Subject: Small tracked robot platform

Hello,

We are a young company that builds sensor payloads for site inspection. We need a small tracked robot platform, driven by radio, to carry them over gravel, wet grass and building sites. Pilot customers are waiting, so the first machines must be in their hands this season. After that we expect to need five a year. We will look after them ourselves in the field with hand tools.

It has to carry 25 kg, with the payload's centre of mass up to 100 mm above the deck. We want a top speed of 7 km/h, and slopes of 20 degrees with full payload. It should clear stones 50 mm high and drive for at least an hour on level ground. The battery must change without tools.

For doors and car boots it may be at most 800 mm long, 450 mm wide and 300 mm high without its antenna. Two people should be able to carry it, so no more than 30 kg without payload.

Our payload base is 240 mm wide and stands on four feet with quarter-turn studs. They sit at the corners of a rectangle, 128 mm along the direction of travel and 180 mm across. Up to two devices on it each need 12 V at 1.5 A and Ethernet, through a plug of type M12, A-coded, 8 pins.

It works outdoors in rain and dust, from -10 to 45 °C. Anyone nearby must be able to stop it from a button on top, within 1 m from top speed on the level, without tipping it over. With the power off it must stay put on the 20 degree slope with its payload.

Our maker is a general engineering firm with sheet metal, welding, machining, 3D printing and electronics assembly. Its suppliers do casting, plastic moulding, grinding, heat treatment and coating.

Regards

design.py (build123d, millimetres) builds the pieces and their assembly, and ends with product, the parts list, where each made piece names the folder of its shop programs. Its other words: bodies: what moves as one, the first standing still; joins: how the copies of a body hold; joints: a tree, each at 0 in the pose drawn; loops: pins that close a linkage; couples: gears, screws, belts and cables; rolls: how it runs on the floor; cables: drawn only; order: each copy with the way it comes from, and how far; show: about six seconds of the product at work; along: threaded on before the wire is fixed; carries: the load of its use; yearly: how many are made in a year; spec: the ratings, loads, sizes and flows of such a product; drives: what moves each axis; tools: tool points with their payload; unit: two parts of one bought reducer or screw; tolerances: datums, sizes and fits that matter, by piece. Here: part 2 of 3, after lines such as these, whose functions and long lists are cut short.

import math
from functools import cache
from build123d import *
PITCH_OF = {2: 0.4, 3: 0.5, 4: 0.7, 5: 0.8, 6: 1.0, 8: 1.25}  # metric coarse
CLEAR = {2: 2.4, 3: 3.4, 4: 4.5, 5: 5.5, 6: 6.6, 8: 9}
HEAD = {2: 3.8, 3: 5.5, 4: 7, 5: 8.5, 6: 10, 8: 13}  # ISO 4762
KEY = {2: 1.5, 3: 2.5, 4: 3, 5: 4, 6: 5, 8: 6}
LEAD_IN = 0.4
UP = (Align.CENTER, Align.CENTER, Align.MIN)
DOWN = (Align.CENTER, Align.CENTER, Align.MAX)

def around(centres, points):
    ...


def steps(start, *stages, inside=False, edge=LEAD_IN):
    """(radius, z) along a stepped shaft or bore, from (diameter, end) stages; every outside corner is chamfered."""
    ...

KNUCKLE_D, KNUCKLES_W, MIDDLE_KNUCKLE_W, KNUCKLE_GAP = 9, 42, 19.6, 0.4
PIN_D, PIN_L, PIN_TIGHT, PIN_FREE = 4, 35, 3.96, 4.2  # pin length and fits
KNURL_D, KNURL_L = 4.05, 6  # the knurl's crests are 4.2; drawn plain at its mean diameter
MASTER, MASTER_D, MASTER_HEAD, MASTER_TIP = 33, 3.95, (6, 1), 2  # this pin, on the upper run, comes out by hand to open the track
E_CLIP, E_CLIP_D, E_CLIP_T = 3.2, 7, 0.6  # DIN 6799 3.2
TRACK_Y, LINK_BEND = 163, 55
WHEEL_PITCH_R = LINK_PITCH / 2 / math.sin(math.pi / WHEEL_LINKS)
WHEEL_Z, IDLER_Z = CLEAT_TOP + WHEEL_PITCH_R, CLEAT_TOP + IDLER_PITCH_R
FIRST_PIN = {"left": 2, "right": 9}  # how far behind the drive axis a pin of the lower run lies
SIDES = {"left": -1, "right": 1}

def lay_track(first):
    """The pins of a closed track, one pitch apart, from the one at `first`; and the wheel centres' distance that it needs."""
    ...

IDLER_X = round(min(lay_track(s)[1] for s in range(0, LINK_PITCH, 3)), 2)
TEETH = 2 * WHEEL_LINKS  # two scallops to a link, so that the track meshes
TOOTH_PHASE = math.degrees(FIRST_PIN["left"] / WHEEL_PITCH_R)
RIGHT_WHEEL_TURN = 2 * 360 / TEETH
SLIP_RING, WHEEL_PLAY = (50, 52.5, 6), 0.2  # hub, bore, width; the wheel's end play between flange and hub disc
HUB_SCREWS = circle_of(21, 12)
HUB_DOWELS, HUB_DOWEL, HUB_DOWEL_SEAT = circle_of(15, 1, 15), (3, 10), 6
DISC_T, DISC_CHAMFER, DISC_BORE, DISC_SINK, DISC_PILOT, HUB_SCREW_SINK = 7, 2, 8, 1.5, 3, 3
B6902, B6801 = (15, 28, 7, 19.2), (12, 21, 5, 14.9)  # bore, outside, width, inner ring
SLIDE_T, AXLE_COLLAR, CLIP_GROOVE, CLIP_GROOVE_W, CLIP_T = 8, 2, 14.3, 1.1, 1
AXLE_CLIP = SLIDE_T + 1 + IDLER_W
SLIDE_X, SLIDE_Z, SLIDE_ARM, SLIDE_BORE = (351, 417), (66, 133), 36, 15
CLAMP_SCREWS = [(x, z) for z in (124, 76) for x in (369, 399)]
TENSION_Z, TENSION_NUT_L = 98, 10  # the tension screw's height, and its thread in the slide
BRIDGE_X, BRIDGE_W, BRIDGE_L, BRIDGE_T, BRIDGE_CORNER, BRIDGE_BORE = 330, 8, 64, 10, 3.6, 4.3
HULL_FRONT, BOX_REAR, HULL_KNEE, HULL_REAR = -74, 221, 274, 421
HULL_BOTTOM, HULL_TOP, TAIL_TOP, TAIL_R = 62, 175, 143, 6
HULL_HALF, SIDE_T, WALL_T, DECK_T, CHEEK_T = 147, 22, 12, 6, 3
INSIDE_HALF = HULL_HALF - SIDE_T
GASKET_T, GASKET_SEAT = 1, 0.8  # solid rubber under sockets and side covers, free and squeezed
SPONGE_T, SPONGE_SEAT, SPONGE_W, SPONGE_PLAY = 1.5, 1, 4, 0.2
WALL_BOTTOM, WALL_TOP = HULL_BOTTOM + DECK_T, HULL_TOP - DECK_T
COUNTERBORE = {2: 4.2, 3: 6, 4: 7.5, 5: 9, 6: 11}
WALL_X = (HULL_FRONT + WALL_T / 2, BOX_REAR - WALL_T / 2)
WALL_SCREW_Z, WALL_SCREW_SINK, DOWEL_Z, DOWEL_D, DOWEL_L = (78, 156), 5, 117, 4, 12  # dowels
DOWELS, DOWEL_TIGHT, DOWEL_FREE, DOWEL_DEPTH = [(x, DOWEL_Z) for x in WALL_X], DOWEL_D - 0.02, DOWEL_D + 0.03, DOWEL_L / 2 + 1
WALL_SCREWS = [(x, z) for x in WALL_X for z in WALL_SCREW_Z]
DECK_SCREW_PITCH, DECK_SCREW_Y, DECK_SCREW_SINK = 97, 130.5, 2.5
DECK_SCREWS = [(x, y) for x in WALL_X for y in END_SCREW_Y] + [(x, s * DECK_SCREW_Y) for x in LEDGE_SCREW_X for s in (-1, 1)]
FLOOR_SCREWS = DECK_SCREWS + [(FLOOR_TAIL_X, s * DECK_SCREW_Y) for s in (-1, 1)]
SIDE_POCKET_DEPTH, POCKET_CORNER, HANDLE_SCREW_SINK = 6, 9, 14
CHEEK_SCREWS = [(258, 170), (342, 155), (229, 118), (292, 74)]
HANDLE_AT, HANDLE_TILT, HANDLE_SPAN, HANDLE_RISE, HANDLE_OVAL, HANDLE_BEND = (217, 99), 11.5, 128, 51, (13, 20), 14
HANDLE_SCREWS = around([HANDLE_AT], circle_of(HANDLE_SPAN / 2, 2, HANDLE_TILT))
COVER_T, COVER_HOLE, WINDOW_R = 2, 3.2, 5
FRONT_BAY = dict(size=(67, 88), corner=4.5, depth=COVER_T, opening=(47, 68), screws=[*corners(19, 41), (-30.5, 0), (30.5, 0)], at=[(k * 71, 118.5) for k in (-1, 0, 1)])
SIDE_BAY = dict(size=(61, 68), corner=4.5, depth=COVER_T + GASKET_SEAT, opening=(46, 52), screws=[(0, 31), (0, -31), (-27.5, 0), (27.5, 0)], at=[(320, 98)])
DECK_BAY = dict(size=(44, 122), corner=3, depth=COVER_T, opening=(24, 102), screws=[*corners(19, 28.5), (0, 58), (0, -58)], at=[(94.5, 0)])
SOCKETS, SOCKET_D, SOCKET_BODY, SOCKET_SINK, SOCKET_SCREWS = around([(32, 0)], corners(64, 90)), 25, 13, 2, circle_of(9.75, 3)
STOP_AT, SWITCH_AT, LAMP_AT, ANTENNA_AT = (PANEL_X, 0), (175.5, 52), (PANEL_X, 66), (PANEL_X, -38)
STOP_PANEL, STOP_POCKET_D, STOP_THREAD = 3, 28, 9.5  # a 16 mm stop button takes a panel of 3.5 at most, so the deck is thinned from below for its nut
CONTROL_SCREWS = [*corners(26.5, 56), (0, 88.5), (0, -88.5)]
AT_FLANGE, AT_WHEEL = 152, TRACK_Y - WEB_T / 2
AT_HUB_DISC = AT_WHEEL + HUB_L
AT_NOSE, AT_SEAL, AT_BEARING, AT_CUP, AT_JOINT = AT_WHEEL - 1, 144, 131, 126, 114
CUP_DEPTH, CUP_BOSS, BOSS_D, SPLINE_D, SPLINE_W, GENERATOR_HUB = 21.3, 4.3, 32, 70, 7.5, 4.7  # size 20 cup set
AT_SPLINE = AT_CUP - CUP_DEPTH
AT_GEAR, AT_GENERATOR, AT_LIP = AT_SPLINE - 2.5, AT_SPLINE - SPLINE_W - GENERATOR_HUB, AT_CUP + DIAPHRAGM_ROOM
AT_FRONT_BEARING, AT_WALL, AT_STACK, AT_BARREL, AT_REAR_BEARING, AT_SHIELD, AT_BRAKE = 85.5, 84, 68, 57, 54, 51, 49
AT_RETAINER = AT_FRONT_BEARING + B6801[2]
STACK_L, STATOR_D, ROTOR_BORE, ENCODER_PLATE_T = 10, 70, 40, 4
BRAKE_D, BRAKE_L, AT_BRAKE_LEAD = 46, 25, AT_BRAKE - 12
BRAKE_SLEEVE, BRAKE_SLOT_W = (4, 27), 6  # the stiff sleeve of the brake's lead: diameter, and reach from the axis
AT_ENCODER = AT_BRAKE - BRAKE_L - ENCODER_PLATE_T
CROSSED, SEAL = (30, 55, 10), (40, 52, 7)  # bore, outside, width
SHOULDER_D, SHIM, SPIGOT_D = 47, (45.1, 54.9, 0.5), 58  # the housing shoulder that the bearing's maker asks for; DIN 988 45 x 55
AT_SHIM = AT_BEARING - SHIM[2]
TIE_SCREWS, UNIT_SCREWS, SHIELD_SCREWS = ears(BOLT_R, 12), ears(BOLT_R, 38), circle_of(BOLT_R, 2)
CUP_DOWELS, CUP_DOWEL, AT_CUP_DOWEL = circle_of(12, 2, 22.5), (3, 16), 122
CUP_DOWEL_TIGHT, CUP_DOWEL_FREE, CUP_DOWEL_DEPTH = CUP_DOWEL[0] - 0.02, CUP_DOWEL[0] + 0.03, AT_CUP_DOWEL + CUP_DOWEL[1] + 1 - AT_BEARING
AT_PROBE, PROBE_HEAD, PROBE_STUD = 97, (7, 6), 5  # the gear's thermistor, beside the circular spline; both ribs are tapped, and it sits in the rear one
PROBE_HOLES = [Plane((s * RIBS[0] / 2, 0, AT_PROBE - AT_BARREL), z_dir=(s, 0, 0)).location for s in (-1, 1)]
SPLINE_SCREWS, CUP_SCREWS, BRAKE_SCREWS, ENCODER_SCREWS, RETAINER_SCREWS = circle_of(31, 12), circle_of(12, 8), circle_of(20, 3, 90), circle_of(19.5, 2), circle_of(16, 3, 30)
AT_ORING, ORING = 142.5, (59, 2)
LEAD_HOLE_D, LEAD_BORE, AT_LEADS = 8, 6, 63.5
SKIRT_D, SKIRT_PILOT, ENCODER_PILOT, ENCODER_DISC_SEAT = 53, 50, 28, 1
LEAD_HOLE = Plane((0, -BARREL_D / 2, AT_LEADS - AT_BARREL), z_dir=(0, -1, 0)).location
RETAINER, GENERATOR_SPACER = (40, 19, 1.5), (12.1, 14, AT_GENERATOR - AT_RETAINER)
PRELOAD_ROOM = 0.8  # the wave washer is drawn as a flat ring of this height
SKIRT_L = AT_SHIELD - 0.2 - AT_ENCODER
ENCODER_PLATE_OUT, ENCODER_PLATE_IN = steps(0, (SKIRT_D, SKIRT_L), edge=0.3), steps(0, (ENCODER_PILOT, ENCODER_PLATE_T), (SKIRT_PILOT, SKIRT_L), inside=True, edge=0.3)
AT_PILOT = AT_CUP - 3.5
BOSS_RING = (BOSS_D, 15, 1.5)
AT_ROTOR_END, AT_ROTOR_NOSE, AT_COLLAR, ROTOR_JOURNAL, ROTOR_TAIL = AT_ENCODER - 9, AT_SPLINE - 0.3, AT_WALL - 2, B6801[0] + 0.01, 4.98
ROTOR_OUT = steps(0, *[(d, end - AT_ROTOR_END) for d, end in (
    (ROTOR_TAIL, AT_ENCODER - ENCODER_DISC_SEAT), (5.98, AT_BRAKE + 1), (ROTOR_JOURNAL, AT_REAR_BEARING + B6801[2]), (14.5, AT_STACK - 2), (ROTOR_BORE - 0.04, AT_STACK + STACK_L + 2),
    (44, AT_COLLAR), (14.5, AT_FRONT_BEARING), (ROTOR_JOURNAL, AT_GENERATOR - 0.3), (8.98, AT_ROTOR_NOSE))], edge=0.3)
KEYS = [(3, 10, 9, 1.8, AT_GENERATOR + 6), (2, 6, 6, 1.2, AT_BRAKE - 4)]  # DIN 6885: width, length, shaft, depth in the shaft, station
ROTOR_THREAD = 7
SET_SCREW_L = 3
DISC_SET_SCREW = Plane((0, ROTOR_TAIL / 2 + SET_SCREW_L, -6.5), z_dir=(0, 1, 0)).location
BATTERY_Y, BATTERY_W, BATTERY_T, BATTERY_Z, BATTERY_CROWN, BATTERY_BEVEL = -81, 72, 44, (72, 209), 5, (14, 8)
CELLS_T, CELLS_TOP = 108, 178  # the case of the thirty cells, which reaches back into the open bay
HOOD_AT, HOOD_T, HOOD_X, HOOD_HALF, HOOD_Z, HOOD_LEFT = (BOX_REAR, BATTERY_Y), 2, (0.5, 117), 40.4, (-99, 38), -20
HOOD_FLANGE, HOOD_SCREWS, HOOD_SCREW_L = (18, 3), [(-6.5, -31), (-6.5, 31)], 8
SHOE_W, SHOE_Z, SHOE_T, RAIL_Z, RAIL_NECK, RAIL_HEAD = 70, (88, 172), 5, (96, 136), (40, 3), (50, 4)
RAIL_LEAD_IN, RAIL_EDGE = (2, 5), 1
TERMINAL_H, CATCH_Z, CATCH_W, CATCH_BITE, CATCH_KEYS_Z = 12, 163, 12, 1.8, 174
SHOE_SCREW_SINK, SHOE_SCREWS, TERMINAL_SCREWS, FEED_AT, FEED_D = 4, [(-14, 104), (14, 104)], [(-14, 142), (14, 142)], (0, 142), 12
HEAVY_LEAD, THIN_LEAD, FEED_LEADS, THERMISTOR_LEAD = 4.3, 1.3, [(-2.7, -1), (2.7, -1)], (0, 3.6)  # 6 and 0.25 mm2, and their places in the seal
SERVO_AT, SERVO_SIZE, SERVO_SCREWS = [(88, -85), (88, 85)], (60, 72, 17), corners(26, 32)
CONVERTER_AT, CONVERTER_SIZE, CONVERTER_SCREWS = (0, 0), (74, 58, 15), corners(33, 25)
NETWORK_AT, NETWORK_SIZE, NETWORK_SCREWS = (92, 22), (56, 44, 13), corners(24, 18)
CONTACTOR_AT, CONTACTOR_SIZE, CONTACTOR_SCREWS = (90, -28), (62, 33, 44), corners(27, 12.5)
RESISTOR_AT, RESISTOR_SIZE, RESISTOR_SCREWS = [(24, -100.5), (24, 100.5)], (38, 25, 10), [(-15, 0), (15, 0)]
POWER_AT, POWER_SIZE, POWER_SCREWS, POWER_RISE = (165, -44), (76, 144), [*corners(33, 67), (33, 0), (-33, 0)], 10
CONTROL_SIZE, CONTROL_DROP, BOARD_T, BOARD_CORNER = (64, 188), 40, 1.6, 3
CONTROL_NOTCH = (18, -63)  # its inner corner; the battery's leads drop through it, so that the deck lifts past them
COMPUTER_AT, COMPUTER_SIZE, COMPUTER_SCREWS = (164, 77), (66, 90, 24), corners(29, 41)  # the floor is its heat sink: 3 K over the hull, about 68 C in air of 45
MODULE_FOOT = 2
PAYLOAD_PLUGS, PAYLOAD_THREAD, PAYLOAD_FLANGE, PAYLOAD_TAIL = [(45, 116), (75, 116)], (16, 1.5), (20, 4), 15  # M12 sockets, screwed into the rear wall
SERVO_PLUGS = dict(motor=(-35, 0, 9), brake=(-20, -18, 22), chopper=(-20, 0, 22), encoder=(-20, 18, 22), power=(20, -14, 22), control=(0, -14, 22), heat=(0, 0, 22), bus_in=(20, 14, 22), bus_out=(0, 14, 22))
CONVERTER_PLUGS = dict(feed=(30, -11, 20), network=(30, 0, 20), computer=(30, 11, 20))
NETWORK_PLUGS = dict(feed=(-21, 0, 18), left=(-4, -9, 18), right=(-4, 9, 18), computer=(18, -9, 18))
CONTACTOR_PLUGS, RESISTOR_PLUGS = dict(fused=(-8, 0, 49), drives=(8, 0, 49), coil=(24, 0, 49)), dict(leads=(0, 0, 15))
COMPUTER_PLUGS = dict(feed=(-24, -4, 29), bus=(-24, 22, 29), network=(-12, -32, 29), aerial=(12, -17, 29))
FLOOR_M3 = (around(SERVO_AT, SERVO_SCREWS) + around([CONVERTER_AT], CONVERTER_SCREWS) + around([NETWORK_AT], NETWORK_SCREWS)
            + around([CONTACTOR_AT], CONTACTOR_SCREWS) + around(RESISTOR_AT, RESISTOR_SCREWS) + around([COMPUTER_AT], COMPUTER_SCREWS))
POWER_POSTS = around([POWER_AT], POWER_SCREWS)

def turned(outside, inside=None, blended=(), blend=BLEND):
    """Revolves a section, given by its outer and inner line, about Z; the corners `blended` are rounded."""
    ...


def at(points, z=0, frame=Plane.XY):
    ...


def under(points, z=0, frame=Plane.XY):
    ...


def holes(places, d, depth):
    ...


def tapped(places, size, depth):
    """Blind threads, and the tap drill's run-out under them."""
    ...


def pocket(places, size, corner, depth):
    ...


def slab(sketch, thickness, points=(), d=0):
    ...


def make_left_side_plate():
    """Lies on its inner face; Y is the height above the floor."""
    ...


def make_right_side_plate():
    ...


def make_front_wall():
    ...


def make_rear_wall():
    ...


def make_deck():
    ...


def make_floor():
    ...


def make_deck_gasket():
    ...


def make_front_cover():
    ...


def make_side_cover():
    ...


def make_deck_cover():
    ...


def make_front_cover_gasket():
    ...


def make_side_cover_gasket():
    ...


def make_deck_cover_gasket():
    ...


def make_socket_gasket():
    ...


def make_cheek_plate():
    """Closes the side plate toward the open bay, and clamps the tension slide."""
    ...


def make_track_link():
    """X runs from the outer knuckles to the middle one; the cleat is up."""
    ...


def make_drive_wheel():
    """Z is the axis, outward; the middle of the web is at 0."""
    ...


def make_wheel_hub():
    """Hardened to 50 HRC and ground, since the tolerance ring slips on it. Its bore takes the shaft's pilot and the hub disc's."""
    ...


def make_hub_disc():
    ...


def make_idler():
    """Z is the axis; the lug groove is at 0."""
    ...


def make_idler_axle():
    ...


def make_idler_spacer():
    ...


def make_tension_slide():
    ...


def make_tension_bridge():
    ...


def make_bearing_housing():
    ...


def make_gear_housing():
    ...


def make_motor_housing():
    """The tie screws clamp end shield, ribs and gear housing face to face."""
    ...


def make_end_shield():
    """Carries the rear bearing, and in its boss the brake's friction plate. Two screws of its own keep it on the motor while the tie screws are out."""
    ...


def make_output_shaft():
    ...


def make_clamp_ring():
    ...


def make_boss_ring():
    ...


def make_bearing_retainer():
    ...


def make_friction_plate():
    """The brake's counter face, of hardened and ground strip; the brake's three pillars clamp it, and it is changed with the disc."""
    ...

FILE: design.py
def brake_slot():
    """Open to the skirt's mouth, so that the plate slides on past the brake's lead."""
    with BuildSketch(mode=Mode.PRIVATE) as slot:
        SlotCenterPoint((0, SKIRT_L), (0, AT_BRAKE_LEAD - AT_ENCODER), BRAKE_SLOT_W)
    return slot.sketch


def make_encoder_plate():
    """Its skirt covers the brake and centres it on the end shield; its bore centres the encoder."""
    with BuildPart() as plate:
        add(turned(ENCODER_PLATE_OUT, ENCODER_PLATE_IN))
        holes(under(BRAKE_SCREWS), CLEAR[3], ENCODER_PLATE_T)
        holes(under(ENCODER_SCREWS), 3, ENCODER_PLATE_T)
        extrude(Plane.XZ * brake_slot(), amount=SKIRT_D, mode=Mode.SUBTRACT)
    return plate.part


def key_seat(width, length, shaft, depth, station):
    return Plane((0, shaft / 2 - depth, station - AT_ROTOR_END), x_dir=(0, 0, 1), z_dir=(0, 1, 0))


def make_rotor_shaft():
    with BuildPart() as shaft:
        add(turned(ROTOR_OUT))
        for key in KEYS:
            with BuildSketch(key_seat(*key)):
                SlotOverall(key[1], key[0])
            extrude(amount=key[0], mode=Mode.SUBTRACT)
        tapped(at([(0, 0)], AT_ROTOR_NOSE - AT_ROTOR_END), 3, ROTOR_THREAD)
    return shaft.part


# ================================================================ carriers and boards
def rail_section(play):
    """The battery's T-rail, seen from above."""
    with BuildSketch(mode=Mode.PRIVATE) as section:
        with Locations((0, SHOE_T - 1)):
            Rectangle(RAIL_NECK[0] + 2 * play, RAIL_NECK[1] + 1, align=(Align.CENTER, Align.MIN))
        with Locations((0, SHOE_T + RAIL_NECK[1] - play)):
            Rectangle(RAIL_HEAD[0] + 2 * play, RAIL_HEAD[1] + 2 * play, align=(Align.CENTER, Align.MIN))
    return section.sketch


def rail_bar(width, z, thickness):
    """The rail's neck or its head, with the lead-in at its upper end."""
    half, (low, high), (wide, long) = width / 2, RAIL_Z, RAIL_LEAD_IN
    with BuildPart(mode=Mode.PRIVATE) as bar:
        with BuildSketch(Plane.XY.offset(z)):
            Polygon((-half, low), (half, low), (half, high - long), (half - wide, high), (wide - half, high), (-half, high - long), align=None)
        extrude(amount=thickness)
    return bar.part


def make_battery_shoe():
    """Lies on the face that meets the rear wall; Y is the height above the floor."""
    top = SHOE_T + RAIL_NECK[1] + RAIL_HEAD[1]
    with BuildPart() as shoe:
        with BuildSketch():
            with Locations((0, sum(SHOE_Z) / 2)):
                RectangleRounded(SHOE_W, SHOE_Z[1] - SHOE_Z[0], 5)
        extrude(amount=SHOE_T)
        head = rail_bar(RAIL_HEAD[0], SHOE_T + RAIL_NECK[1], RAIL_HEAD[1])
        add([head.chamfer(RAIL_EDGE, None, head.edges().group_by(Axis.Y)[-1].filter_by(Axis.X)), rail_bar(RAIL_NECK[0], SHOE_T, top - SHOE_T)])
        holes(under(SHOE_SCREWS + TERMINAL_SCREWS), CLEAR[3], top)
        holes(at(SHOE_SCREWS, top), 6.2, SHOE_SCREW_SINK)
        holes(under([FEED_AT]), FEED_D - 1, SHOE_T)
        pocket(at([(0, CATCH_Z)], SHOE_T), (CATCH_W + 2, 6), 0.5, CATCH_BITE)
    return shoe.part


def make_battery_hood():
    """Open below, so that it lifts off over the pack; its flange lies on the deck, with a foam strip along the front edge."""
    (front, back), (low, top), (reach, thick), half, t = HOOD_X, HOOD_Z, HOOD_FLANGE, HOOD_HALF, HOOD_T
    screw_x, screw_z = CHEEK_SCREWS[0][0] - BOX_REAR, CHEEK_SCREWS[0][1] - HULL_TOP

    def block(x, y, z, mode=Mode.ADD):
        with Locations((x[0], y[0], z[0])):
            Box(x[1] - x[0], y[1] - y[0], z[1] - z[0], align=(Align.MIN, Align.MIN, Align.MIN), mode=mode)

    with BuildPart() as hood:
        block((front, back), (-half, half), (low, top))
        block((front + t, back - t), (t - half, half - t), (low, top - t), Mode.SUBTRACT)
        block((front, front + t), (-half, half), (low, 0), Mode.SUBTRACT)
        block((front, back - t), (-half, t - half), (low, HOOD_LEFT), Mode.SUBTRACT)
        block((screw_x - 4.5, screw_x + 4.5), (-half, t - half), (HOOD_LEFT, screw_z + 4), Mode.SUBTRACT)  # past a cheek screw's head
        block((-reach, front + t), (-half, half), (0, thick))
        block((-reach, SPONGE_W - reach), (-half, half), (0, SPONGE_SEAT), Mode.SUBTRACT)
        holes(under(HOOD_SCREWS), CLEAR[4], thick)
        holes(under([(WALL_X[1] - BOX_REAR, -DECK_SCREW_PITCH - BATTERY_Y)]), HEAD[4] + 1, 2)  # over a deck screw's head
    return hood.part


def make_hood_gasket():
    with BuildPart() as gasket:
        Box(SPONGE_W, 2 * HOOD_HALF, SPONGE_T, align=UP)
    return gasket.part


def board_outline(size, notch=None):
    with BuildSketch(mode=Mode.PRIVATE) as outline:
        Rectangle(*size)
        if notch:
            with Locations(notch):
                Rectangle(*size, align=(Align.MIN, Align.MAX), mode=Mode.SUBTRACT)
        fillet(outline.vertices(), BOARD_CORNER)
    return outline.sketch


def make_power_board():
    return slab(board_outline(POWER_SIZE), BOARD_T, POWER_SCREWS, 3.2)


def make_control_board():
    return slab(board_outline(CONTROL_SIZE, CONTROL_NOTCH), BOARD_T, CONTROL_SCREWS, 3.2)


# ================================================================ bought parts
def tube(bore, outside, length, z=0):
    with BuildPart() as ring:
        with Locations((0, 0, z)):
            Cylinder(outside / 2, length, align=UP)
            if bore:
                Cylinder(bore / 2, length, align=UP, mode=Mode.SUBTRACT)
    return ring.part


def hexagon(flats, bore, length, z=0):
    with BuildPart() as nut:
        with BuildSketch(Plane.XY.offset(z)):
            RegularPolygon(flats / 2, 6, major_radius=False)
            if bore:
                Circle(bore / 2, mode=Mode.SUBTRACT)
        extrude(amount=length)
    return nut.part


def revolved(outside, inside=None, *patterns):
    with BuildPart() as part:
        add(turned(outside, inside))
        for points, d in patterns:
            holes(at(points, 50), d, 100)
    return part.part


@cache
def cap_screw(size, length):
    with BuildPart() as screw:
        Cylinder(HEAD[size] / 2, size, align=UP)
        chamfer(screw.edges().sort_by(Axis.Z)[-1], size / 10)
        Cylinder(size / 2, length, align=DOWN)
        with BuildSketch(Plane.XY.offset(size)):
            RegularPolygon(KEY[size] / 2, 6, major_radius=False)
        extrude(amount=-0.55 * size, mode=Mode.SUBTRACT)
    return screw.part


def make_tension_screw():
    with BuildPart() as screw:
        with BuildSketch():
            RegularPolygon(3.5, 6, major_radius=False)
        extrude(amount=2.8)
        Cylinder(2, 40, align=DOWN)
    return screw.part


def make_track_pin():
    """The knurled end goes in last."""
    r = PIN_D / 2
    return revolved([(r - LEAD_IN, 0), (r, LEAD_IN), (r, PIN_L - KNURL_L - 1), (KNURL_D / 2, PIN_L - KNURL_L), (KNURL_D / 2, PIN_L)])


def make_master_pin():
    r, end, (head, head_t) = MASTER_D / 2, KNUCKLES_W / 2, MASTER_HEAD
    groove = [(x, -end - z) for x, z in ((r, E_CLIP_T + 0.1), (E_CLIP / 2, E_CLIP_T + 0.1), (E_CLIP / 2, 0.05), (r, 0.05))]
    return revolved([(r - 0.3, -end - MASTER_TIP), (r, 0.3 - end - MASTER_TIP), *groove, (r, end), (head / 2, end), (head / 2, end + head_t)])


def make_e_clip():
    with BuildPart() as clip:
        with BuildSketch():
            Circle(E_CLIP_D / 2)
            Circle(E_CLIP / 2, mode=Mode.SUBTRACT)
            Rectangle(2.7, E_CLIP_D, align=(Align.CENTER, Align.MAX), mode=Mode.SUBTRACT)
        extrude(amount=E_CLIP_T)
    return clip.part


def make_set_screw():
    with BuildPart() as screw:
        Cylinder(1.5, SET_SCREW_L, align=DOWN)
        chamfer(screw.edges().sort_by(Axis.Z)[0], 0.5)
        with BuildSketch():
            RegularPolygon(0.75, 6, major_radius=False)
        extrude(amount=-1.2, mode=Mode.SUBTRACT)
    return screw.part


def bearing_rings(size):
    """The row of balls is drawn as a ridge on the inner ring, which runs in the outer ring's groove"""
    bore, outside, width, shoulder = size
    track = lambda r: [(r, 0), (r, width / 4), (r + width / 4, width / 2), (r, 3 * width / 4), (r, width)]
    return revolved(track(shoulder / 2), [(bore / 2, 0), (bore / 2, width)]), revolved([(outside / 2, 0), (outside / 2, width)], track(shoulder / 2 + 0.05))


def crossed_roller_rings():
    bore, outside, width, pitch, v = *CROSSED, 21.05, 2.7
    track = lambda r: [(r, 0), (r, width / 2 - v), (r + v, width / 2), (r, width / 2 + v), (r, width)]
    return revolved(track(pitch - 0.1), steps(0, (bore, width), inside=True)), revolved(steps(0, (outside, width)), track(pitch + 0.1))


def make_shaft_seal():
    r, outer, w = SEAL[0] / 2, SEAL[1] / 2, SEAL[2]
    return revolved([(outer - 0.6, 0), (outer, 0.7), (outer, w)], [(outer - 2, 0), (outer - 2.2, w - 2), (r + 2.2, w - 2), (r + 2.4, 0.4), (r + 1.6, 0.4), (r, 2), (r + 1.4, w - 2), (r, w - 0.7), (r, w - 0.3), (r + 1.5, w)])


def make_tolerance_ring():
    """Its rims bed in the wheel, and its waves press on the hub; drawn as a plain ring of the waves' fitted height"""
    return tube(SLIP_RING[0] - 0.02, SLIP_RING[1] + 0.02, SLIP_RING[2])


def make_o_ring():
    with BuildPart() as ring:
        Torus(sum(ORING) / 2, ORING[1] / 2)
    return ring.part


def make_circlip():
    with BuildPart() as clip:
        with BuildSketch():
            with Locations((0, 0.35)):
                Circle(8.9)
            with Locations((0, -8.6)):
                RectangleRounded(8, 4, 1.6)
            Circle(CLIP_GROOVE / 2, mode=Mode.SUBTRACT)
            Rectangle(1.4, 12, align=(Align.CENTER, Align.MAX), mode=Mode.SUBTRACT)
            with Locations((-2.3, -8.7), (2.3, -8.7)):
                Circle(0.85, mode=Mode.SUBTRACT)
        extrude(amount=CLIP_T)
    return clip.part


def make_key(width, length):
    with BuildPart() as key:
        with BuildSketch():
            SlotOverall(length, width)
        extrude(amount=width)
    return key.part


def keyed_hub(outside, bore, key, key_top):
    with BuildPart() as hub:
        add(turned(outside, [(bore / 2, outside[0][1]), (bore / 2, outside[-1][1])]))
        Box(key, key_top, 100, align=(Align.CENTER, Align.MIN, Align.CENTER), mode=Mode.SUBTRACT)
    return hub.part


def strain_wave_set():
    """Circular spline, flexspline and wave generator; the spline's seat is at 0, the cup above it."""
    r, w = 25.2, SPLINE_W
    spline = revolved(steps(-w, (SPLINE_D, 0)), [(r + 0.25, -w), (r + 0.25, 0)], (SPLINE_SCREWS, 3.5))
    cup = revolved([(r, -w), (r, 0), (r - 0.3, 0.6), (r - 0.3, CUP_DEPTH - 2.4), (r - 2.4, CUP_DEPTH - 0.3), (16, CUP_DEPTH - 0.3), (16, CUP_DEPTH)],
                   [(r - 0.9, -w), (r - 0.9, CUP_DEPTH - 2.7), (r - 2.7, CUP_DEPTH - 0.9), (16, CUP_DEPTH - 0.9), (16, CUP_DEPTH - CUP_BOSS), (8, CUP_DEPTH - CUP_BOSS), (8, CUP_DEPTH)],
                   (CUP_SCREWS, 3.5), (CUP_DOWELS, CUP_DOWEL_FREE))
    generator = keyed_hub([(10.45, -w - GENERATOR_HUB), (10.45, 0.3 - w), (19.4, 0.3 - w), (19.4, -5), (22.2, -5), (22.2, 0.3 - w), (24.1, 0.3 - w), (24.1, 0)], 9, 3, 5.9)
    return spline, cup, generator


def frameless_motor():
    """Stack, windings with the Hall board, and rotor; the stack stands on 0."""
    with BuildPart() as stack:
        add(tube(51, STATOR_D, STACK_L))
        with PolarLocations(25.5, 18):
            Box(2.4, 1.2, STACK_L, align=UP, mode=Mode.SUBTRACT)
    with BuildPart() as windings:
        add([tube(53.6, 66, 5, z) for z in (-5, STACK_L)])
        with Locations((0, 0, -5), (0, 0, STACK_L + 5)):
            with PolarLocations(30, 18):
                Box(9, 1, 7, mode=Mode.SUBTRACT)
        add(tube(52, 64, 1.2, -6.2))
    with BuildPart() as rotor:
        add(tube(ROTOR_BORE, 49.8, STACK_L + 4, -2))
        with PolarLocations(24.9, 20):
            Box(5.4, 0.5, 40, mode=Mode.SUBTRACT)
    return stack.part, windings.part, rotor.part


def spring_brake():
    """Coil body with its armature plate and its lead's sleeve, and the lined disc; the friction face is at 0, the brake below it."""
    with BuildPart() as body:
        add([tube(11.5, BRAKE_D, BRAKE_L - 6.5, -BRAKE_L), tube(11.5, BRAKE_D - 1, 2.5, -6.5)])
        with Locations(*BRAKE_SCREWS):
            Cylinder(2.5, 5, align=DOWN)
        with BuildSketch(Plane.XZ.offset(BRAKE_SLEEVE[1])):
            with Locations((0, AT_BRAKE_LEAD - AT_BRAKE)):
                Circle(BRAKE_SLEEVE[0] / 2)
        extrude(amount=BRAKE_D / 2 - 1 - BRAKE_SLEEVE[1])
        holes(at(BRAKE_SCREWS), 3.2, BRAKE_L)
    return body.part, keyed_hub([(5.25, -8), (5.25, -4), (16.5, -4), (16.5, 0)], 6, 2, 4)


def kit_encoder():
    """Case with its centring rim, and code disc; the mounting face is at 0, the encoder below it."""
    with BuildPart() as case:
        Cylinder(15, 12, align=DOWN)
        Cylinder(ENCODER_PILOT / 2 - 0.03, 1.5, align=UP)
        with BuildSketch():
            SlotOverall(47, 9)
        extrude(amount=-3)
        with Locations((0, -17, -7)):
            Box(14, 8, 7)
        holes(at([(0, 0)], 1.5), 26, 12)
        holes(at(ENCODER_SCREWS), CLEAR[3], 3)
    with BuildPart() as disc:
        add(turned([(6, -9), (6, -4), (12.5, -4), (12.5, -3.4), (6, -3.4), (6, -ENCODER_DISC_SEAT)], [(2.5, -9), (2.5, -ENCODER_DISC_SEAT)]))
        holes([DISC_SET_SCREW * Pos(0, 0, 1)], 3, 6)
    return case.part, disc.part


def make_handle():
    half, top = HANDLE_SPAN / 2, HANDLE_RISE - HANDLE_OVAL[0] / 2
    with BuildPart() as handle:
        with BuildLine(Plane.XZ) as line:
            FilletPolyline((-half, 0), (-half, top), (half, top), (half, 0), radius=HANDLE_BEND)
        with BuildSketch():
            with Locations((-half, 0)):
                SlotOverall(HANDLE_OVAL[1], HANDLE_OVAL[0], rotation=90)
        sweep(path=line.line)
        holes(under([(-half, 0), (half, 0)]), 6, 12)
    return handle.part


def make_payload_socket():
    """A quarter-turn receptacle; its flange seats at 0."""
    with BuildPart() as socket:
        add(turned(steps(-7, (SOCKET_BODY, 0), (SOCKET_D, 2.5))))
        holes(at([(0, 0)], 2.5), 5.2, 8)
        pocket(at([(0, 0)], 2.5), (11.5, 2.6), 1.2, 5)
        holes(at(SOCKET_SCREWS, 2.5), CLEAR[2], 2.5)
        holes(at(SOCKET_SCREWS, 2.5), COUNTERBORE[2], 1.5)
    return socket.part


def stop_button():
    """Body with its contacts, and head; the panel's face is at 0."""
    with BuildPart() as body:
        add(turned([(7.5, -28), (7.5, -STOP_THREAD), (8, -STOP_THREAD), (8, 0), (14, 0), (14, 5), (12, 7)]))
        holes(at([(0, 0)], 7), 12.3, 12)
        with GridLocations(7, 7, 2, 2):
            with Locations((0, 0, -28)):
                Box(2.8, 0.5, 5, align=DOWN)
    with BuildPart() as head:
        add(turned([(6, 0), (6, 11.5), (15.5, 11.5), (16.2, 12.2), (16.2, 22.3), (15.5, 23)]))
    return body.part, head.part


def main_switch():
    body = revolved([(5.5, -22), (5.5, -11), (6, -11), (6, 0), (7.5, 0), (7.5, 1.2), (6.7, 2), (4.75, 2), (4.75, 6.5)], [(0, -22), (0, -1), (3.1, -1), (3.1, 6.5)])
    return body, revolved([(3, 2), (3, 13), (2.5, 13.5)])

def make_lamp():
    return revolved([(0.9, -4), (0.9, 0), (1.9, 0), (1.9, 1), (1.5, 1), (1.5, 3.7), (1.1, 4.7), (0.3, 5.2)])


def make_antenna():
    with BuildPart() as antenna:
        add(turned([(3, -18), (3, -11), (5, -11), (5, 0), (8, 0), (8, 26), (2.3, 42), (2, 151), (3.8, 152.5), (3.8, 172)]))
        fillet(antenna.edges().sort_by(Axis.Z)[-1], 3)
    return antenna.part


def module(size, screws, plugs):
    """An electronics unit with its feet and its sockets."""
    with BuildPart() as unit:
        with BuildSketch():
            RectangleRounded(*size[:2], 2)
        extrude(amount=size[2])
        pocket(at(around([(0, 0)], [(x * 1.04, y * 1.04) for x, y in screws]), size[2]), (10, 10), 2, size[2] - MODULE_FOOT)
        holes(under(screws), CLEAR[3], MODULE_FOOT)
        with Locations(*[(max(x, -size[0] / 2), max(y, -size[1] / 2), min(z, size[2])) for x, y, z in plugs.values()]):
            Box(10, 10, 10)
    return unit.part


def battery():
    """Pack, and its catch with the two release keys, in the shoe's coordinates."""
    back, (low, high), half = SHOE_T + 0.3, BATTERY_Z, BATTERY_W / 2
    with BuildSketch(Plane.YZ) as bevel:
        Polygon((high - BATTERY_BEVEL[0], back), (high, back), (high, back + BATTERY_BEVEL[1]), align=None)
    with BuildPart() as catch:
        with BuildSketch(Plane.XY.offset(back)):
            Polygon((-half, CATCH_KEYS_Z), (half, CATCH_KEYS_Z), (half, 192), (half - 7, 204), (half - 12, 204), (half - 12, 185), (12 - half, 185), (12 - half, 204), (7 - half, 204), (-half, 192), align=None)
        extrude(amount=14)
        with BuildSketch(Plane.YZ):
            Polygon((179, back), (179, back + 1.5), (CATCH_Z - 2, back + 1.5), (CATCH_Z - 2, back), (CATCH_Z + 1.5, SHOE_T - CATCH_BITE), (CATCH_Z + 2.4, SHOE_T - CATCH_BITE), (CATCH_Z + 2.4, back), align=None)
        extrude(amount=CATCH_W / 2, both=True)
        extrude(bevel.sketch, amount=half, both=True, mode=Mode.SUBTRACT)
    with BuildPart() as pack:
        with BuildSketch(Plane.XY.offset(back)):
            with BuildLine():
                Polyline((half - 8, high - BATTERY_CROWN + 1), (half, 192), (half, low), (-half, low), (-half, 192), (8 - half, high - BATTERY_CROWN + 1))
                ThreePointArc((8 - half, high - BATTERY_CROWN + 1), (0, high), (half - 8, high - BATTERY_CROWN + 1))
            make_face()
        extrude(amount=BATTERY_T)
        with BuildSketch(Plane.XY.offset(back + BATTERY_T)):
            with Locations((0, (low + CELLS_TOP) / 2)):
                RectangleRounded(BATTERY_W, CELLS_TOP - low, 4)
        extrude(amount=CELLS_T - BATTERY_T)
        extrude(Plane.XZ.offset(-RAIL_Z[1] - TERMINAL_H) * rail_section(0.3), amount=80, dir=(0, -1, 0), mode=Mode.SUBTRACT)
        with Locations(*[(x, RAIL_Z[1] + TERMINAL_H, SHOE_T + 4) for x in (-8, 0, 8)]):
            Box(0.8, 20, 5, mode=Mode.SUBTRACT)
        with Locations((0, 169, back)):
            Box(CATCH_W + 1, 18, 9, mode=Mode.SUBTRACT)
        extrude(bevel.sketch, amount=half, both=True, mode=Mode.SUBTRACT)
        add(catch.part, mode=Mode.SUBTRACT)
    return pack.part, catch.part


def make_battery_terminal():
    top = RAIL_NECK[1] + RAIL_HEAD[1]
    with BuildPart() as block:
        with Locations((0, RAIL_Z[1] + TERMINAL_H / 2 + 0.1, SHOE_T)):
            Box(RAIL_NECK[0] - 1, TERMINAL_H - 0.2, top, align=UP)
        with Locations(*[(x, RAIL_Z[1] + TERMINAL_H, SHOE_T + 4) for x in (-8, 0, 8)]):
            Box(0.8, 18, 4)
        holes(at(TERMINAL_SCREWS, SHOE_T + top), CLEAR[3], top)
        holes(at(TERMINAL_SCREWS, SHOE_T + top), 6.2, SHOE_SCREW_SINK)
    return block.part


def make_payload_plug():
    """Its flange seats at 0; the solder ends are drawn as one stub."""
    r, (flange, face), tail = PAYLOAD_THREAD[0] / 2, PAYLOAD_FLANGE, -PAYLOAD_TAIL
    return revolved([(3.5, tail - 4), (3.5, tail), (r, tail), (r, 0), (flange / 2, 0), (flange / 2, face)], [(0, tail - 4), (0, face - 0.5), (4.2, face - 0.5), (4.2, face - 9), (6, face - 9), (6, face)])


def make_hood_screw():
    return revolved([(2, -HOOD_SCREW_L), (2, 0), (6, 0), (6, 7)])


def make_payload_cap():
    return revolved([(6, -7), (6, 0), (7.5, 0), (7.5, 7.5), (7, 8)], [(4.5, -7), (4.5, 1), (0, 1), (0, 8)])


def make_standoff(length, stud=0):
    with BuildPart() as standoff:
        with BuildSketch():
            RegularPolygon(2.75, 6, major_radius=False)
        extrude(amount=length)
        holes(at([(0, 0)], length), 3, 7.5)
        if stud:
            Cylinder(1.5, stud, align=DOWN)
        else:
            holes(under([(0, 0)]), 3, 7.5)
    return standoff.part


def make_gear_thermistor():
    with BuildPart() as probe:
        add(hexagon(PROBE_HEAD[0], 0, PROBE_HEAD[1]))
        Cylinder(1.5, PROBE_STUD, align=DOWN)
    return probe.part


def make_lead_bush():
    return revolved([(LEAD_HOLE_D / 2, -2.5), (LEAD_HOLE_D / 2 + 0.3, -2.1), (LEAD_HOLE_D / 2 + 0.3, 0), (LEAD_HOLE_D / 2 + 1.5, 0), (LEAD_HOLE_D / 2 + 1.5, 1.5)],
                    [(LEAD_BORE / 2, -2.5), (LEAD_BORE / 2, 1.5)])


def make_feed_seal():
    return revolved(steps(0, (FEED_D + 1.2, WALL_T), edge=1), None, (FEED_LEADS, HEAVY_LEAD), ([THERMISTOR_LEAD], THIN_LEAD))


# ================================================================ places
LEVEL = Plane.XY
FLOOR, DECK = LEVEL.offset(WALL_BOTTOM), LEVEL.offset(HULL_TOP)
FRONT = Plane((HULL_FRONT + WALL_T, 0, 0), x_dir=(0, -1, 0), z_dir=(-1, 0, 0))
REAR = Plane((BOX_REAR - WALL_T, 0, 0), x_dir=(0, 1, 0), z_dir=(1, 0, 0))
SHOE = Plane((BOX_REAR, BATTERY_Y, 0), x_dir=(0, 1, 0), z_dir=(1, 0, 0))
POWER_Z, CONTROL_Z = WALL_BOTTOM + POWER_RISE, HULL_TOP - DECK_T - CONTROL_DROP - BOARD_T


def across(side, x, z, station=0, spin=0):
    """A frame on a cross axis, with Z outward on that side."""
    s = SIDES[side]
    return Plane((x, s * station, z), x_dir=(-s, 0, 0), z_dir=(0, s, 0)).location * Rot(0, 0, spin)


def on_sides(points, station, inward=False):
    return [across(side, x, z, station) * Rot(180 * inward, 0, 0) for side in SIDES for x, z in points]


def flat_on_sides(near, thickness):
    """Places for a flat piece that is drawn in the side view, with its inner face at `near`."""
    return [Plane.XZ.offset(near).location, Plane.XZ.offset(-near - thickness).location]


def in_drives(station, points=((0, 0),), inward=False, output=False):
    """Places in both drive units; the output stands so that its scallops meet that side's track."""
    right = -(2 * TOOTH_PHASE + math.degrees((FIRST_PIN["right"] - FIRST_PIN["left"]) / WHEEL_PITCH_R)) % (360 / TEETH) + RIGHT_WHEEL_TURN
    return [across(side, 0, WHEEL_Z, station, right * output * (side == "right")) * Pos(x, y) * Rot(180 * inward, 0, 0) for side in SIDES for x, y in points]


def in_idlers(*stations, inward=False):
    return [across(side, IDLER_X, IDLER_Z, station) * Rot(180 * inward, 0, 0) for side in SIDES for station in stations]


def along_tension(x):
    return [Plane((x, s * (INSIDE_HALF + SLIDE_T / 2), TENSION_Z), x_dir=(0, 0, 1), z_dir=(-1, 0, 0)).location for s in SIDES.values()]


def at_master_pins(outward):
    return [across(side, *lay_track(FIRST_PIN[side])[0][MASTER], TRACK_Y + outward) for side in SIDES]


def link_places(side):
    """The two tracks are laid opposite ways round."""
    pins, s = lay_track(FIRST_PIN[side])[0], SIDES[side]
    return [Plane(((ax + bx) / 2, s * TRACK_Y, (az + bz) / 2), x_dir=(s * (ax - bx), 0, s * (az - bz)), z_dir=(bz - az, 0, ax - bx)).location for (ax, az), (bx, bz) in zip(pins, pins[1:] + pins[:1])]


if __name__ == "__main__":
    m3x6, m3x8, m3x16, m4x12, m5x30 = (cap_screw(*size) for size in ((3, 6), (3, 8), (3, 16), (4, 12), (5, 30)))
    roller_inner, roller_outer = crossed_roller_rings()
    motor_inner, motor_outer = bearing_rings(B6801)
    idler_inner, idler_outer = bearing_rings(B6902)
    spline, flexspline, generator = strain_wave_set()
    stack, windings, magnets = frameless_motor()
    brake, brake_disc = spring_brake()
    encoder, code_disc = kit_encoder()
    stop_body, stop_head = stop_button()
    switch_body, switch_button = main_switch()
    pack, catch = battery()
    link, pin = make_track_link(), make_track_pin()
    seat, deck_under, bridge_front = -COVER_T - SPONGE_SEAT, -DECK_T, BRIDGE_X - BRIDGE_W / 2
    motor_bearings = [place for pair in zip(in_drives(AT_FRONT_BEARING), in_drives(AT_REAR_BEARING)) for place in pair]
    idler_bearings = in_idlers(INSIDE_HALF + SLIDE_T + AXLE_COLLAR, INSIDE_HALF + AXLE_CLIP - B6902[2])

    def each(piece, places):
        return [place * piece for place in places]

    assembly = Compound(children=[
        Plane.XZ.offset(INSIDE_HALF).location * make_left_side_plate(),  # Left side plate-1
        Plane.XZ.offset(-INSIDE_HALF).location * make_right_side_plate(),  # Right side plate-1
        FRONT.location * make_front_wall(),  # Front wall-1
        REAR.location * make_rear_wall(),  # Rear wall-1
        *each(tube(0, DOWEL_D, DOWEL_L), on_sides(DOWELS, INSIDE_HALF - DOWEL_L / 2)),  # Wall dowel
        *each(m5x30, on_sides(WALL_SCREWS, HULL_HALF - WALL_SCREW_SINK)),  # Wall screw
        Pos(0, 0, HULL_BOTTOM) * make_floor(),  # Floor-1
        *each(m4x12, under(FLOOR_SCREWS, HULL_BOTTOM + DECK_SCREW_SINK)),  # Floor screw
        Pos(0, 0, WALL_TOP + SPONGE_SEAT - SPONGE_T) * make_deck_gasket(),  # Deck gasket-1
        Pos(0, 0, HULL_TOP - DECK_T) * make_deck(),  # Deck-1
        *each(m4x12, at(DECK_SCREWS, -DECK_SCREW_SINK, DECK)),  # Deck screw
        *each(make_front_cover_gasket(), at(FRONT_BAY["at"], WALL_T + seat, FRONT)),  # Front cover gasket
        *each(make_front_cover(), at(FRONT_BAY["at"], WALL_T - COVER_T, FRONT)),  # Front cover
        *each(m3x8, at(around(FRONT_BAY["at"], FRONT_BAY["screws"]), WALL_T, FRONT)),  # Front cover screw
        *each(make_side_cover_gasket(), on_sides(SIDE_BAY["at"], HULL_HALF - SIDE_BAY["depth"])),  # Side cover gasket
        *each(make_side_cover(), on_sides(SIDE_BAY["at"], HULL_HALF - COVER_T)),  # Side cover
        *each(m3x8, on_sides(around(SIDE_BAY["at"], SIDE_BAY["screws"]), HULL_HALF)),  # Side cover screw
        *each(make_deck_cover_gasket(), at(DECK_BAY["at"], seat, DECK)),  # Deck cover gasket
        *each(make_deck_cover(), at(DECK_BAY["at"], -COVER_T, DECK)),  # Deck cover
        *each(m3x6, at(around(DECK_BAY["at"], DECK_BAY["screws"]), 0, DECK)),  # Deck cover screw
        *each(make_handle(), [across(side, *HANDLE_AT, HULL_HALF, -s * HANDLE_TILT) for side, s in SIDES.items()]),  # Handle
        *each(cap_screw(6, 16), on_sides(HANDLE_SCREWS, INSIDE_HALF + HANDLE_SCREW_SINK, True)),  # Handle screw
        *each(make_socket_gasket(), at(SOCKETS, -SOCKET_SINK - GASKET_SEAT, DECK)),  # Socket gasket
        *each(make_payload_socket(), at(SOCKETS, -SOCKET_SINK, DECK)),  # Payload latch socket
        *each(cap_screw(2, 5), at(around(SOCKETS, SOCKET_SCREWS), 1 - SOCKET_SINK, DECK)),  # Socket screw
        # drive units
        *each(make_bearing_housing(), in_drives(AT_JOINT)),  # Bearing housing
        *each(make_o_ring(), in_drives(AT_ORING)),  # Housing O-ring
        *each(make_shaft_seal(), in_drives(AT_SEAL)),  # Output shaft seal
        *each(roller_outer, in_drives(AT_BEARING)),  # Crossed roller bearing outer ring
        *each(roller_inner, in_drives(AT_BEARING)),  # Crossed roller bearing inner ring
        *each(tube(*SHIM), in_drives(AT_SHIM)),  # Bearing shim
        *each(make_output_shaft(), in_drives(AT_PILOT, output=True)),  # Output shaft
        *each(tube(0, *CUP_DOWEL), in_drives(AT_CUP_DOWEL, CUP_DOWELS, output=True)),  # Flexspline dowel
        *each(tube(0, *HUB_DOWEL), in_drives(AT_WHEEL - HUB_DOWEL_SEAT, HUB_DOWELS, output=True)),  # Hub dowel
        *each(make_clamp_ring(), in_drives(AT_CUP, output=True)),  # Clamp ring
        *each(flexspline, in_drives(AT_SPLINE, output=True)),  # Flexspline
        *each(make_boss_ring(), in_drives(AT_CUP - CUP_BOSS - BOSS_RING[2], output=True)),  # Boss ring
        *each(m3x16, in_drives(AT_CUP - CUP_BOSS - BOSS_RING[2], CUP_SCREWS, True, True)),  # Flexspline screw
        *each(make_gear_housing(), in_drives(AT_GEAR)),  # Gear housing
        *each(spline, in_drives(AT_SPLINE)),  # Circular spline
        *each(m3x16, in_drives(AT_SPLINE - SPLINE_W, SPLINE_SCREWS, True)),  # Circular spline screw
        *each(generator, in_drives(AT_SPLINE)),  # Wave generator
        *each(tube(3.2, 12, 1), in_drives(AT_SPLINE)),  # Generator washer
        *each(m3x6, in_drives(AT_SPLINE + 1)),  # Generator screw
        *each(make_motor_housing(), in_drives(AT_BARREL)),  # Motor housing
        *each(make_lead_bush(), [place * LEAD_HOLE for place in in_drives(AT_BARREL)]),  # Motor lead bush
        *each(make_gear_thermistor(), [place * hole for place, hole in zip(in_drives(AT_BARREL), PROBE_HOLES[::-1])]),  # Gear thermistor
        *each(make_bearing_retainer(), in_drives(AT_RETAINER)),  # Bearing retainer
        *each(m3x6, in_drives(AT_RETAINER + RETAINER[2], RETAINER_SCREWS)),  # Retainer screw
        *each(tube(*GENERATOR_SPACER), in_drives(AT_RETAINER)),  # Generator spacer
        *each(stack, in_drives(AT_STACK)),  # Motor stator
        *each(windings, in_drives(AT_STACK)),  # Motor windings
        *each(magnets, in_drives(AT_STACK)),  # Motor rotor
        *each(make_rotor_shaft(), in_drives(AT_ROTOR_END)),  # Rotor shaft
        *each(make_key(*KEYS[0][:2]), [place * key_seat(*KEYS[0]).location for place in in_drives(AT_ROTOR_END)]),  # Generator key
        *each(make_key(*KEYS[1][:2]), [place * key_seat(*KEYS[1]).location for place in in_drives(AT_ROTOR_END)]),  # Brake key
        *each(motor_outer, motor_bearings),  # Motor bearing outer ring
        *each(motor_inner, motor_bearings),  # Motor bearing inner ring
        *each(tube(16.8, 20.6, PRELOAD_ROOM), in_drives(AT_REAR_BEARING - PRELOAD_ROOM)),  # Preload wave washer
        *each(make_end_shield(), in_drives(AT_BRAKE)),  # End shield
        *each(m4x12, in_drives(AT_SHIELD, SHIELD_SCREWS, True)),  # Shield screw
        *each(cap_screw(4, 70), in_drives(AT_SHIELD, TIE_SCREWS, True)),  # Tie screw
        *each(make_friction_plate(), in_drives(AT_BRAKE)),  # Friction plate
        *each(brake, in_drives(AT_BRAKE)),  # Brake body
        *each(brake_disc, in_drives(AT_BRAKE)),  # Brake disc
        *each(make_encoder_plate(), in_drives(AT_ENCODER)),  # Encoder plate
        *each(cap_screw(3, 35), in_drives(AT_ENCODER, BRAKE_SCREWS, True)),  # Brake screw
        *each(encoder, in_drives(AT_ENCODER)),  # Encoder case
        *each(code_disc, in_drives(AT_ENCODER)),  # Encoder disc
        *each(make_set_screw(), [place * DISC_SET_SCREW for place in in_drives(AT_ENCODER)]),  # Encoder set screw
        *each(m3x6, in_drives(AT_ENCODER - 3, ENCODER_SCREWS, True)),  # Encoder screw
        *each(cap_screw(5, 35), in_drives(AT_GEAR, UNIT_SCREWS, True)),  # Drive unit screw
        *each(make_drive_wheel(), in_drives(TRACK_Y, output=True)),  # Drive wheel
        *each(make_tolerance_ring(), in_drives(AT_WHEEL + 0.5, output=True)),  # Tolerance ring
        *each(make_wheel_hub(), in_drives(AT_WHEEL, output=True)),  # Wheel hub
        *each(make_hub_disc(), in_drives(AT_HUB_DISC, output=True)),  # Hub disc
        *each(cap_screw(3, 18), in_drives(AT_HUB_DISC + DISC_T - HUB_SCREW_SINK, HUB_SCREWS, output=True)),  # Hub screw
        # idlers and tensioners
        *each(make_tension_slide(), flat_on_sides(INSIDE_HALF, SLIDE_T)),  # Tension slide
        *each(make_tension_bridge(), on_sides([(BRIDGE_X, TENSION_Z)], INSIDE_HALF)),  # Tension bridge
        *each(make_tension_screw(), along_tension(bridge_front - 0.1)),  # Tension screw
        *each(hexagon(7, 4, 5), along_tension(bridge_front + BRIDGE_W + 5)),  # Tension nut
        *each(make_cheek_plate(), flat_on_sides(INSIDE_HALF - CHEEK_T, CHEEK_T)),  # Cheek plate
        *each(m3x8, on_sides(CHEEK_SCREWS, INSIDE_HALF - CHEEK_T, True)),  # Cheek screw
        *each(cap_screw(6, 18), on_sides(CLAMP_SCREWS, INSIDE_HALF - CHEEK_T, True)),  # Slide clamp screw
        *each(make_idler_axle(), in_idlers(INSIDE_HALF)),  # Idler axle
        *each(tube(8.4, 24, 2), in_idlers(INSIDE_HALF - 2)),  # Axle washer
        *each(cap_screw(8, 16), in_idlers(INSIDE_HALF - 2, inward=True)),  # Axle screw
        *each(make_idler(), in_idlers(TRACK_Y)),  # Idler
        *each(idler_outer, idler_bearings),  # Idler bearing outer ring
        *each(idler_inner, idler_bearings),  # Idler bearing inner ring
        *each(make_idler_spacer(), in_idlers(INSIDE_HALF + SLIDE_T + AXLE_COLLAR + B6902[2])),  # Idler spacer
        *each(make_circlip(), in_idlers(INSIDE_HALF + AXLE_CLIP + 0.05)),  # Idler circlip
        # tracks
        *each(link, link_places("left") + link_places("right")),  # Track link
        *each(pin, [across(side, x, z, TRACK_Y - PIN_L / 2) for side in SIDES for k, (x, z) in enumerate(lay_track(FIRST_PIN[side])[0]) if k != MASTER]),  # Track pin
        *each(make_master_pin(), at_master_pins(0)),  # Master pin
        *each(make_e_clip(), at_master_pins(-KNUCKLES_W / 2 - E_CLIP_T - 0.075)),  # Master pin clip
        # supply, controls and electronics
        SHOE.location * make_battery_shoe(),  # Battery shoe-1
        SHOE.location * make_battery_terminal(),  # Battery terminal block-1
        *each(m3x16, at(SHOE_SCREWS + TERMINAL_SCREWS, SHOE_T + RAIL_NECK[1] + RAIL_HEAD[1] - SHOE_SCREW_SINK, SHOE)),  # Shoe screw
        *each(make_feed_seal(), at([FEED_AT], -WALL_T, SHOE)),  # Battery lead seal
        SHOE.location * pack,  # Battery pack-1
        SHOE.location * catch,  # Battery catch-1
        Pos(*HOOD_AT, HULL_TOP) * make_battery_hood(),  # Battery hood-1
        Pos(BOX_REAR - HOOD_FLANGE[0] + SPONGE_W / 2, BATTERY_Y, HULL_TOP) * make_hood_gasket(),  # Hood gasket-1
        *each(make_hood_screw(), at(around([HOOD_AT], HOOD_SCREWS), HOOD_FLANGE[1], DECK)),  # Hood screw
        *each(stop_body, at([STOP_AT], 0, DECK)),  # Emergency stop button body
        *each(stop_head, at([STOP_AT], 0, DECK)),  # Emergency stop button head
        *each(hexagon(19, 16, 4), at([STOP_AT], -STOP_PANEL - 4, DECK)),  # Emergency stop button nut
        *each(switch_body, at([SWITCH_AT], 0, DECK)),  # Main switch body
        *each(switch_button, at([SWITCH_AT], 0, DECK)),  # Main switch button
        *each(hexagon(14, 12, 3), at([SWITCH_AT], deck_under - 3, DECK)),  # Main switch nut
        *each(make_lamp(), at([LAMP_AT], deck_under - 1, DECK)),  # Status lamp
        *each(make_antenna(), at([ANTENNA_AT], 0, DECK)),  # Antenna
        *each(hexagon(13, 10, 3), at([ANTENNA_AT], deck_under - 3, DECK)),  # Antenna nut
        *each(make_standoff(CONTROL_DROP), at(around([STOP_AT], CONTROL_SCREWS), CONTROL_Z + BOARD_T)),  # Control board standoff
        *each(cap_screw(3, 12), at(around([STOP_AT], CONTROL_SCREWS), 0, DECK)),  # Standoff screw
        Pos(*STOP_AT, CONTROL_Z) * make_control_board(),  # Control board-1
        *each(m3x8, under(around([STOP_AT], CONTROL_SCREWS), CONTROL_Z)),  # Control board screw
        *each(make_standoff(POWER_RISE, 6), at(POWER_POSTS, 0, FLOOR)),  # Power board standoff
        Pos(*POWER_AT, POWER_Z) * make_power_board(),  # Power board-1
        *each(m3x8, at(POWER_POSTS, POWER_Z + BOARD_T)),  # Power board screw
        *each(module(SERVO_SIZE, SERVO_SCREWS, SERVO_PLUGS), at(SERVO_AT, 0, FLOOR)),  # Servo drive
        *each(module(CONVERTER_SIZE, CONVERTER_SCREWS, CONVERTER_PLUGS), at([CONVERTER_AT], 0, FLOOR)),  # Converter
        *each(module(NETWORK_SIZE, NETWORK_SCREWS, NETWORK_PLUGS), at([NETWORK_AT], 0, FLOOR)),  # Network switch
        *each(module(CONTACTOR_SIZE, CONTACTOR_SCREWS, CONTACTOR_PLUGS), at([CONTACTOR_AT], 0, FLOOR)),  # Contactor
        *each(module(RESISTOR_SIZE, RESISTOR_SCREWS, RESISTOR_PLUGS), at(RESISTOR_AT, 0, FLOOR)),  # Braking resistor
        *each(module(COMPUTER_SIZE, COMPUTER_SCREWS, COMPUTER_PLUGS), at([COMPUTER_AT], 0, FLOOR)),  # Computer
        *each(m3x8, at(FLOOR_M3, MODULE_FOOT, FLOOR)),  # Module screw
        *each(make_payload_plug(), at(PAYLOAD_PLUGS, WALL_T, REAR)),  # Payload connector
        *each(make_payload_cap(), at(PAYLOAD_PLUGS, WALL_T + PAYLOAD_FLANGE[1], REAR)),  # Payload connector cap
    ])


# ================================================================ product
ALUMINIUM, SHEET, STAINLESS, STAINLESS_SHEET, GASKET = "aluminium 6061-T6", "aluminium 5052-H32", "stainless steel 303", "stainless steel 304", "rubber EPDM"
SPONGE = "foam"  # closed-cell EPDM sponge
BLACK, STEEL = "#141414 anodised", "stainless steel"
REDUCER = "strain wave reducer, cup component set 20, 30 to 1, cup with two pin holes"
MOTOR = "frameless torque motor 70 x 10, bore 40, 0.75 N m, Hall sensors and winding thermistor, 36 V winding 5000 rpm"
BRAKE = "spring-applied holding brake 0.5 N m, 24 V 7 W, 46 x 25, keyed hub 6, side lead"
ENCODER = "kit encoder 1024 lines, 5 V, hub with bore 5 and set screw"
ROLLERS = "crossed roller bearing 30 x 55 x 10, split outer ring, 8.36 kN"
BATTERY = "cordless tool battery 36 V 9 Ah 60 A, thirty lithium-ion cells of 20 A, three abreast, with protection and thermistor"
STOP = "emergency stop button 16 mm, head 32, 2 NC, twist to release, IP65 with panel seal"
SWITCH = "latching push switch 12 mm, 48 V 5 A, IP67 with panel seal"


def made(name, material, finish, **more):
    return {name: {"folder": name.lower().replace(" ", "_"), "material": material, "finish": finish, **more}}


def bought(name, what, material=None, grams=None, finish=None, threads=None):
    entry = {"bought": what, "material": material, "grams": grams, "finish": finish, "threads": threads}
    return {name: {key: value for key, value in entry.items() if value}}


def thread(male, d, pitch, start, end, x=0):
    return {"male": male, "d": d, "pitch": pitch, "from": [x, 0, start], "to": [x, 0, end]}


SCREWS = {"Wall screw": "M5x30", "Floor screw": "M4x12", "Deck screw": "M4x12", "Front cover screw": "M3x8", "Side cover screw": "M3x8",
          "Socket screw": "M2x5", "Hub screw": "M3x18", "Cheek screw": "M3x8", "Slide clamp screw": "M6x18", "Axle screw": "M8x16",
          "Shoe screw": "M3x16", "Control board screw": "M3x8", "Power board screw": "M3x8", "Module screw": "M3x8"}
# The holes of these lead into the hull. The threads through the floor and under the sockets are sealed by their thread lock.
SEALING_SCREWS = {"Deck cover screw": "M3x6", "Standoff screw": "M3x12", "Handle screw": "M6x16"}
# The M4 screws of the drive units are tightened to 3 N m, for their threads in aluminium.
DRIVE_SCREWS = {"Flexspline screw": "M3x16", "Circular spline screw": "M3x16", "Generator screw": "M3x6", "Tie screw": "M4x70", "Brake screw": "M3x35", "Drive unit screw": "M5x35",
                "Retainer screw": "M3x6", "Shield screw": "M4x12"}
PIECES = [
    *[made(name, ALUMINIUM, BLACK) for name in ("Left side plate", "Right side plate", "Front wall", "Rear wall", "Deck", "Floor", "Drive wheel", "Hub disc", "Idler",
                                                "Bearing housing", "Gear housing", "Motor housing", "Tension bridge")],
    *[made(name, SHEET, BLACK) for name in ("Front cover", "Side cover", "Deck cover", "Cheek plate")],
    *[made(name, material, "black rubber") for name, material in (("Deck gasket", SPONGE), ("Front cover gasket", SPONGE), ("Side cover gasket", GASKET),
                                                                  ("Deck cover gasket", SPONGE), ("Socket gasket", GASKET))],
    *[made(name, STAINLESS, STEEL) for name in ("Rotor shaft", "End shield", "Clamp ring", "Idler axle", "Idler spacer", "Encoder plate")],
    *[made(name, "stainless steel 420", STEEL) for name in ("Output shaft", "Wheel hub")],
    made("Friction plate", "spring steel", "steel"),
    *[made(name, STAINLESS_SHEET, STEEL) for name in ("Boss ring", "Bearing retainer")],
    made("Tension slide", STAINLESS, "blackened steel",
         threads=[{"male": False, "d": 4, "pitch": PITCH_OF[4], "from": [SLIDE_X[0], TENSION_Z, SLIDE_T / 2], "to": [SLIDE_X[0] + TENSION_NUT_L, TENSION_Z, SLIDE_T / 2]}]),
    made("Track link", "PA12", "#5c5c5e plastic"),
    made("Battery shoe", "PA12", "#5c5c5e plastic"),
    made("Battery hood", "PA12", "#5c5c5e plastic"),
    made("Hood gasket", SPONGE, "black rubber"),
    made("Power board", "FR4", "green plastic"),
    made("Control board", "FR4", "green plastic"),
    *[bought(name, f"ISO4762 {size}, stainless A2-70, thread lock", finish=STEEL) for name, size in SCREWS.items()],
    *[bought(name, f"ISO4762 {size}, stainless A2-70, O-ring under the head, thread lock", finish=STEEL) for name, size in SEALING_SCREWS.items()],
    *[bought(name, f"ISO4762 {size}, class 12.9, thread lock", finish="blackened steel") for name, size in DRIVE_SCREWS.items()],
    bought("Encoder screw", "ISO4762 M3x6, stainless A2-70, nylon patch", finish=STEEL),
    bought("Encoder set screw", "ISO4026 M3x3, stainless, nylon patch", finish=STEEL),
    bought("Wall dowel", "ISO2338 4x12"),

    bought("Flexspline dowel", "dowel pin ISO 8734 3 m6 x 16, hardened", "bearing steel 100Cr6", 0.9),
    bought("Hub dowel", "dowel pin ISO 8734 3 m6 x 10, type C, hardened stainless", "stainless steel 420", 0.55, STEEL),
    bought("Tolerance ring", "tolerance ring AN 50 x 6 for a bore of 52.5, stainless, greased, slips at 33 to 43 N m", "stainless spring steel 301", 3, STEEL),
    bought("Gear thermistor", "screw-in NTC thermistor 10 k, stud M3 x 5, to 125 C, thread lock", "brass C360", 2.4, "nickel", [thread(True, 3, 0.5, 0, -PROBE_STUD)]),
    bought("Track pin", "knurled hinge pin 4 x 35, hardened stainless, straight knurl 6 long at one end", "stainless steel 420", 3.4, STEEL),
    bought("Master pin", "headed hinge pin 4 h11, grip 42, with a groove for an E-clip, hardened stainless", "stainless steel 420", 4.4, STEEL),
    bought("Master pin clip", "E-clip DIN 6799 3.2, stainless", "stainless spring steel 301", 0.1, STEEL),
    bought("Tension screw", "ISO4017 M4x40", finish=STEEL),
    bought("Tension nut", "ISO10511 M4, stainless, locked to its screw with high-strength thread lock", finish=STEEL),
    bought("Axle washer", "large washer ISO 7093 M8, 8.4 x 24 x 2", STAINLESS_SHEET, 6, STEEL),
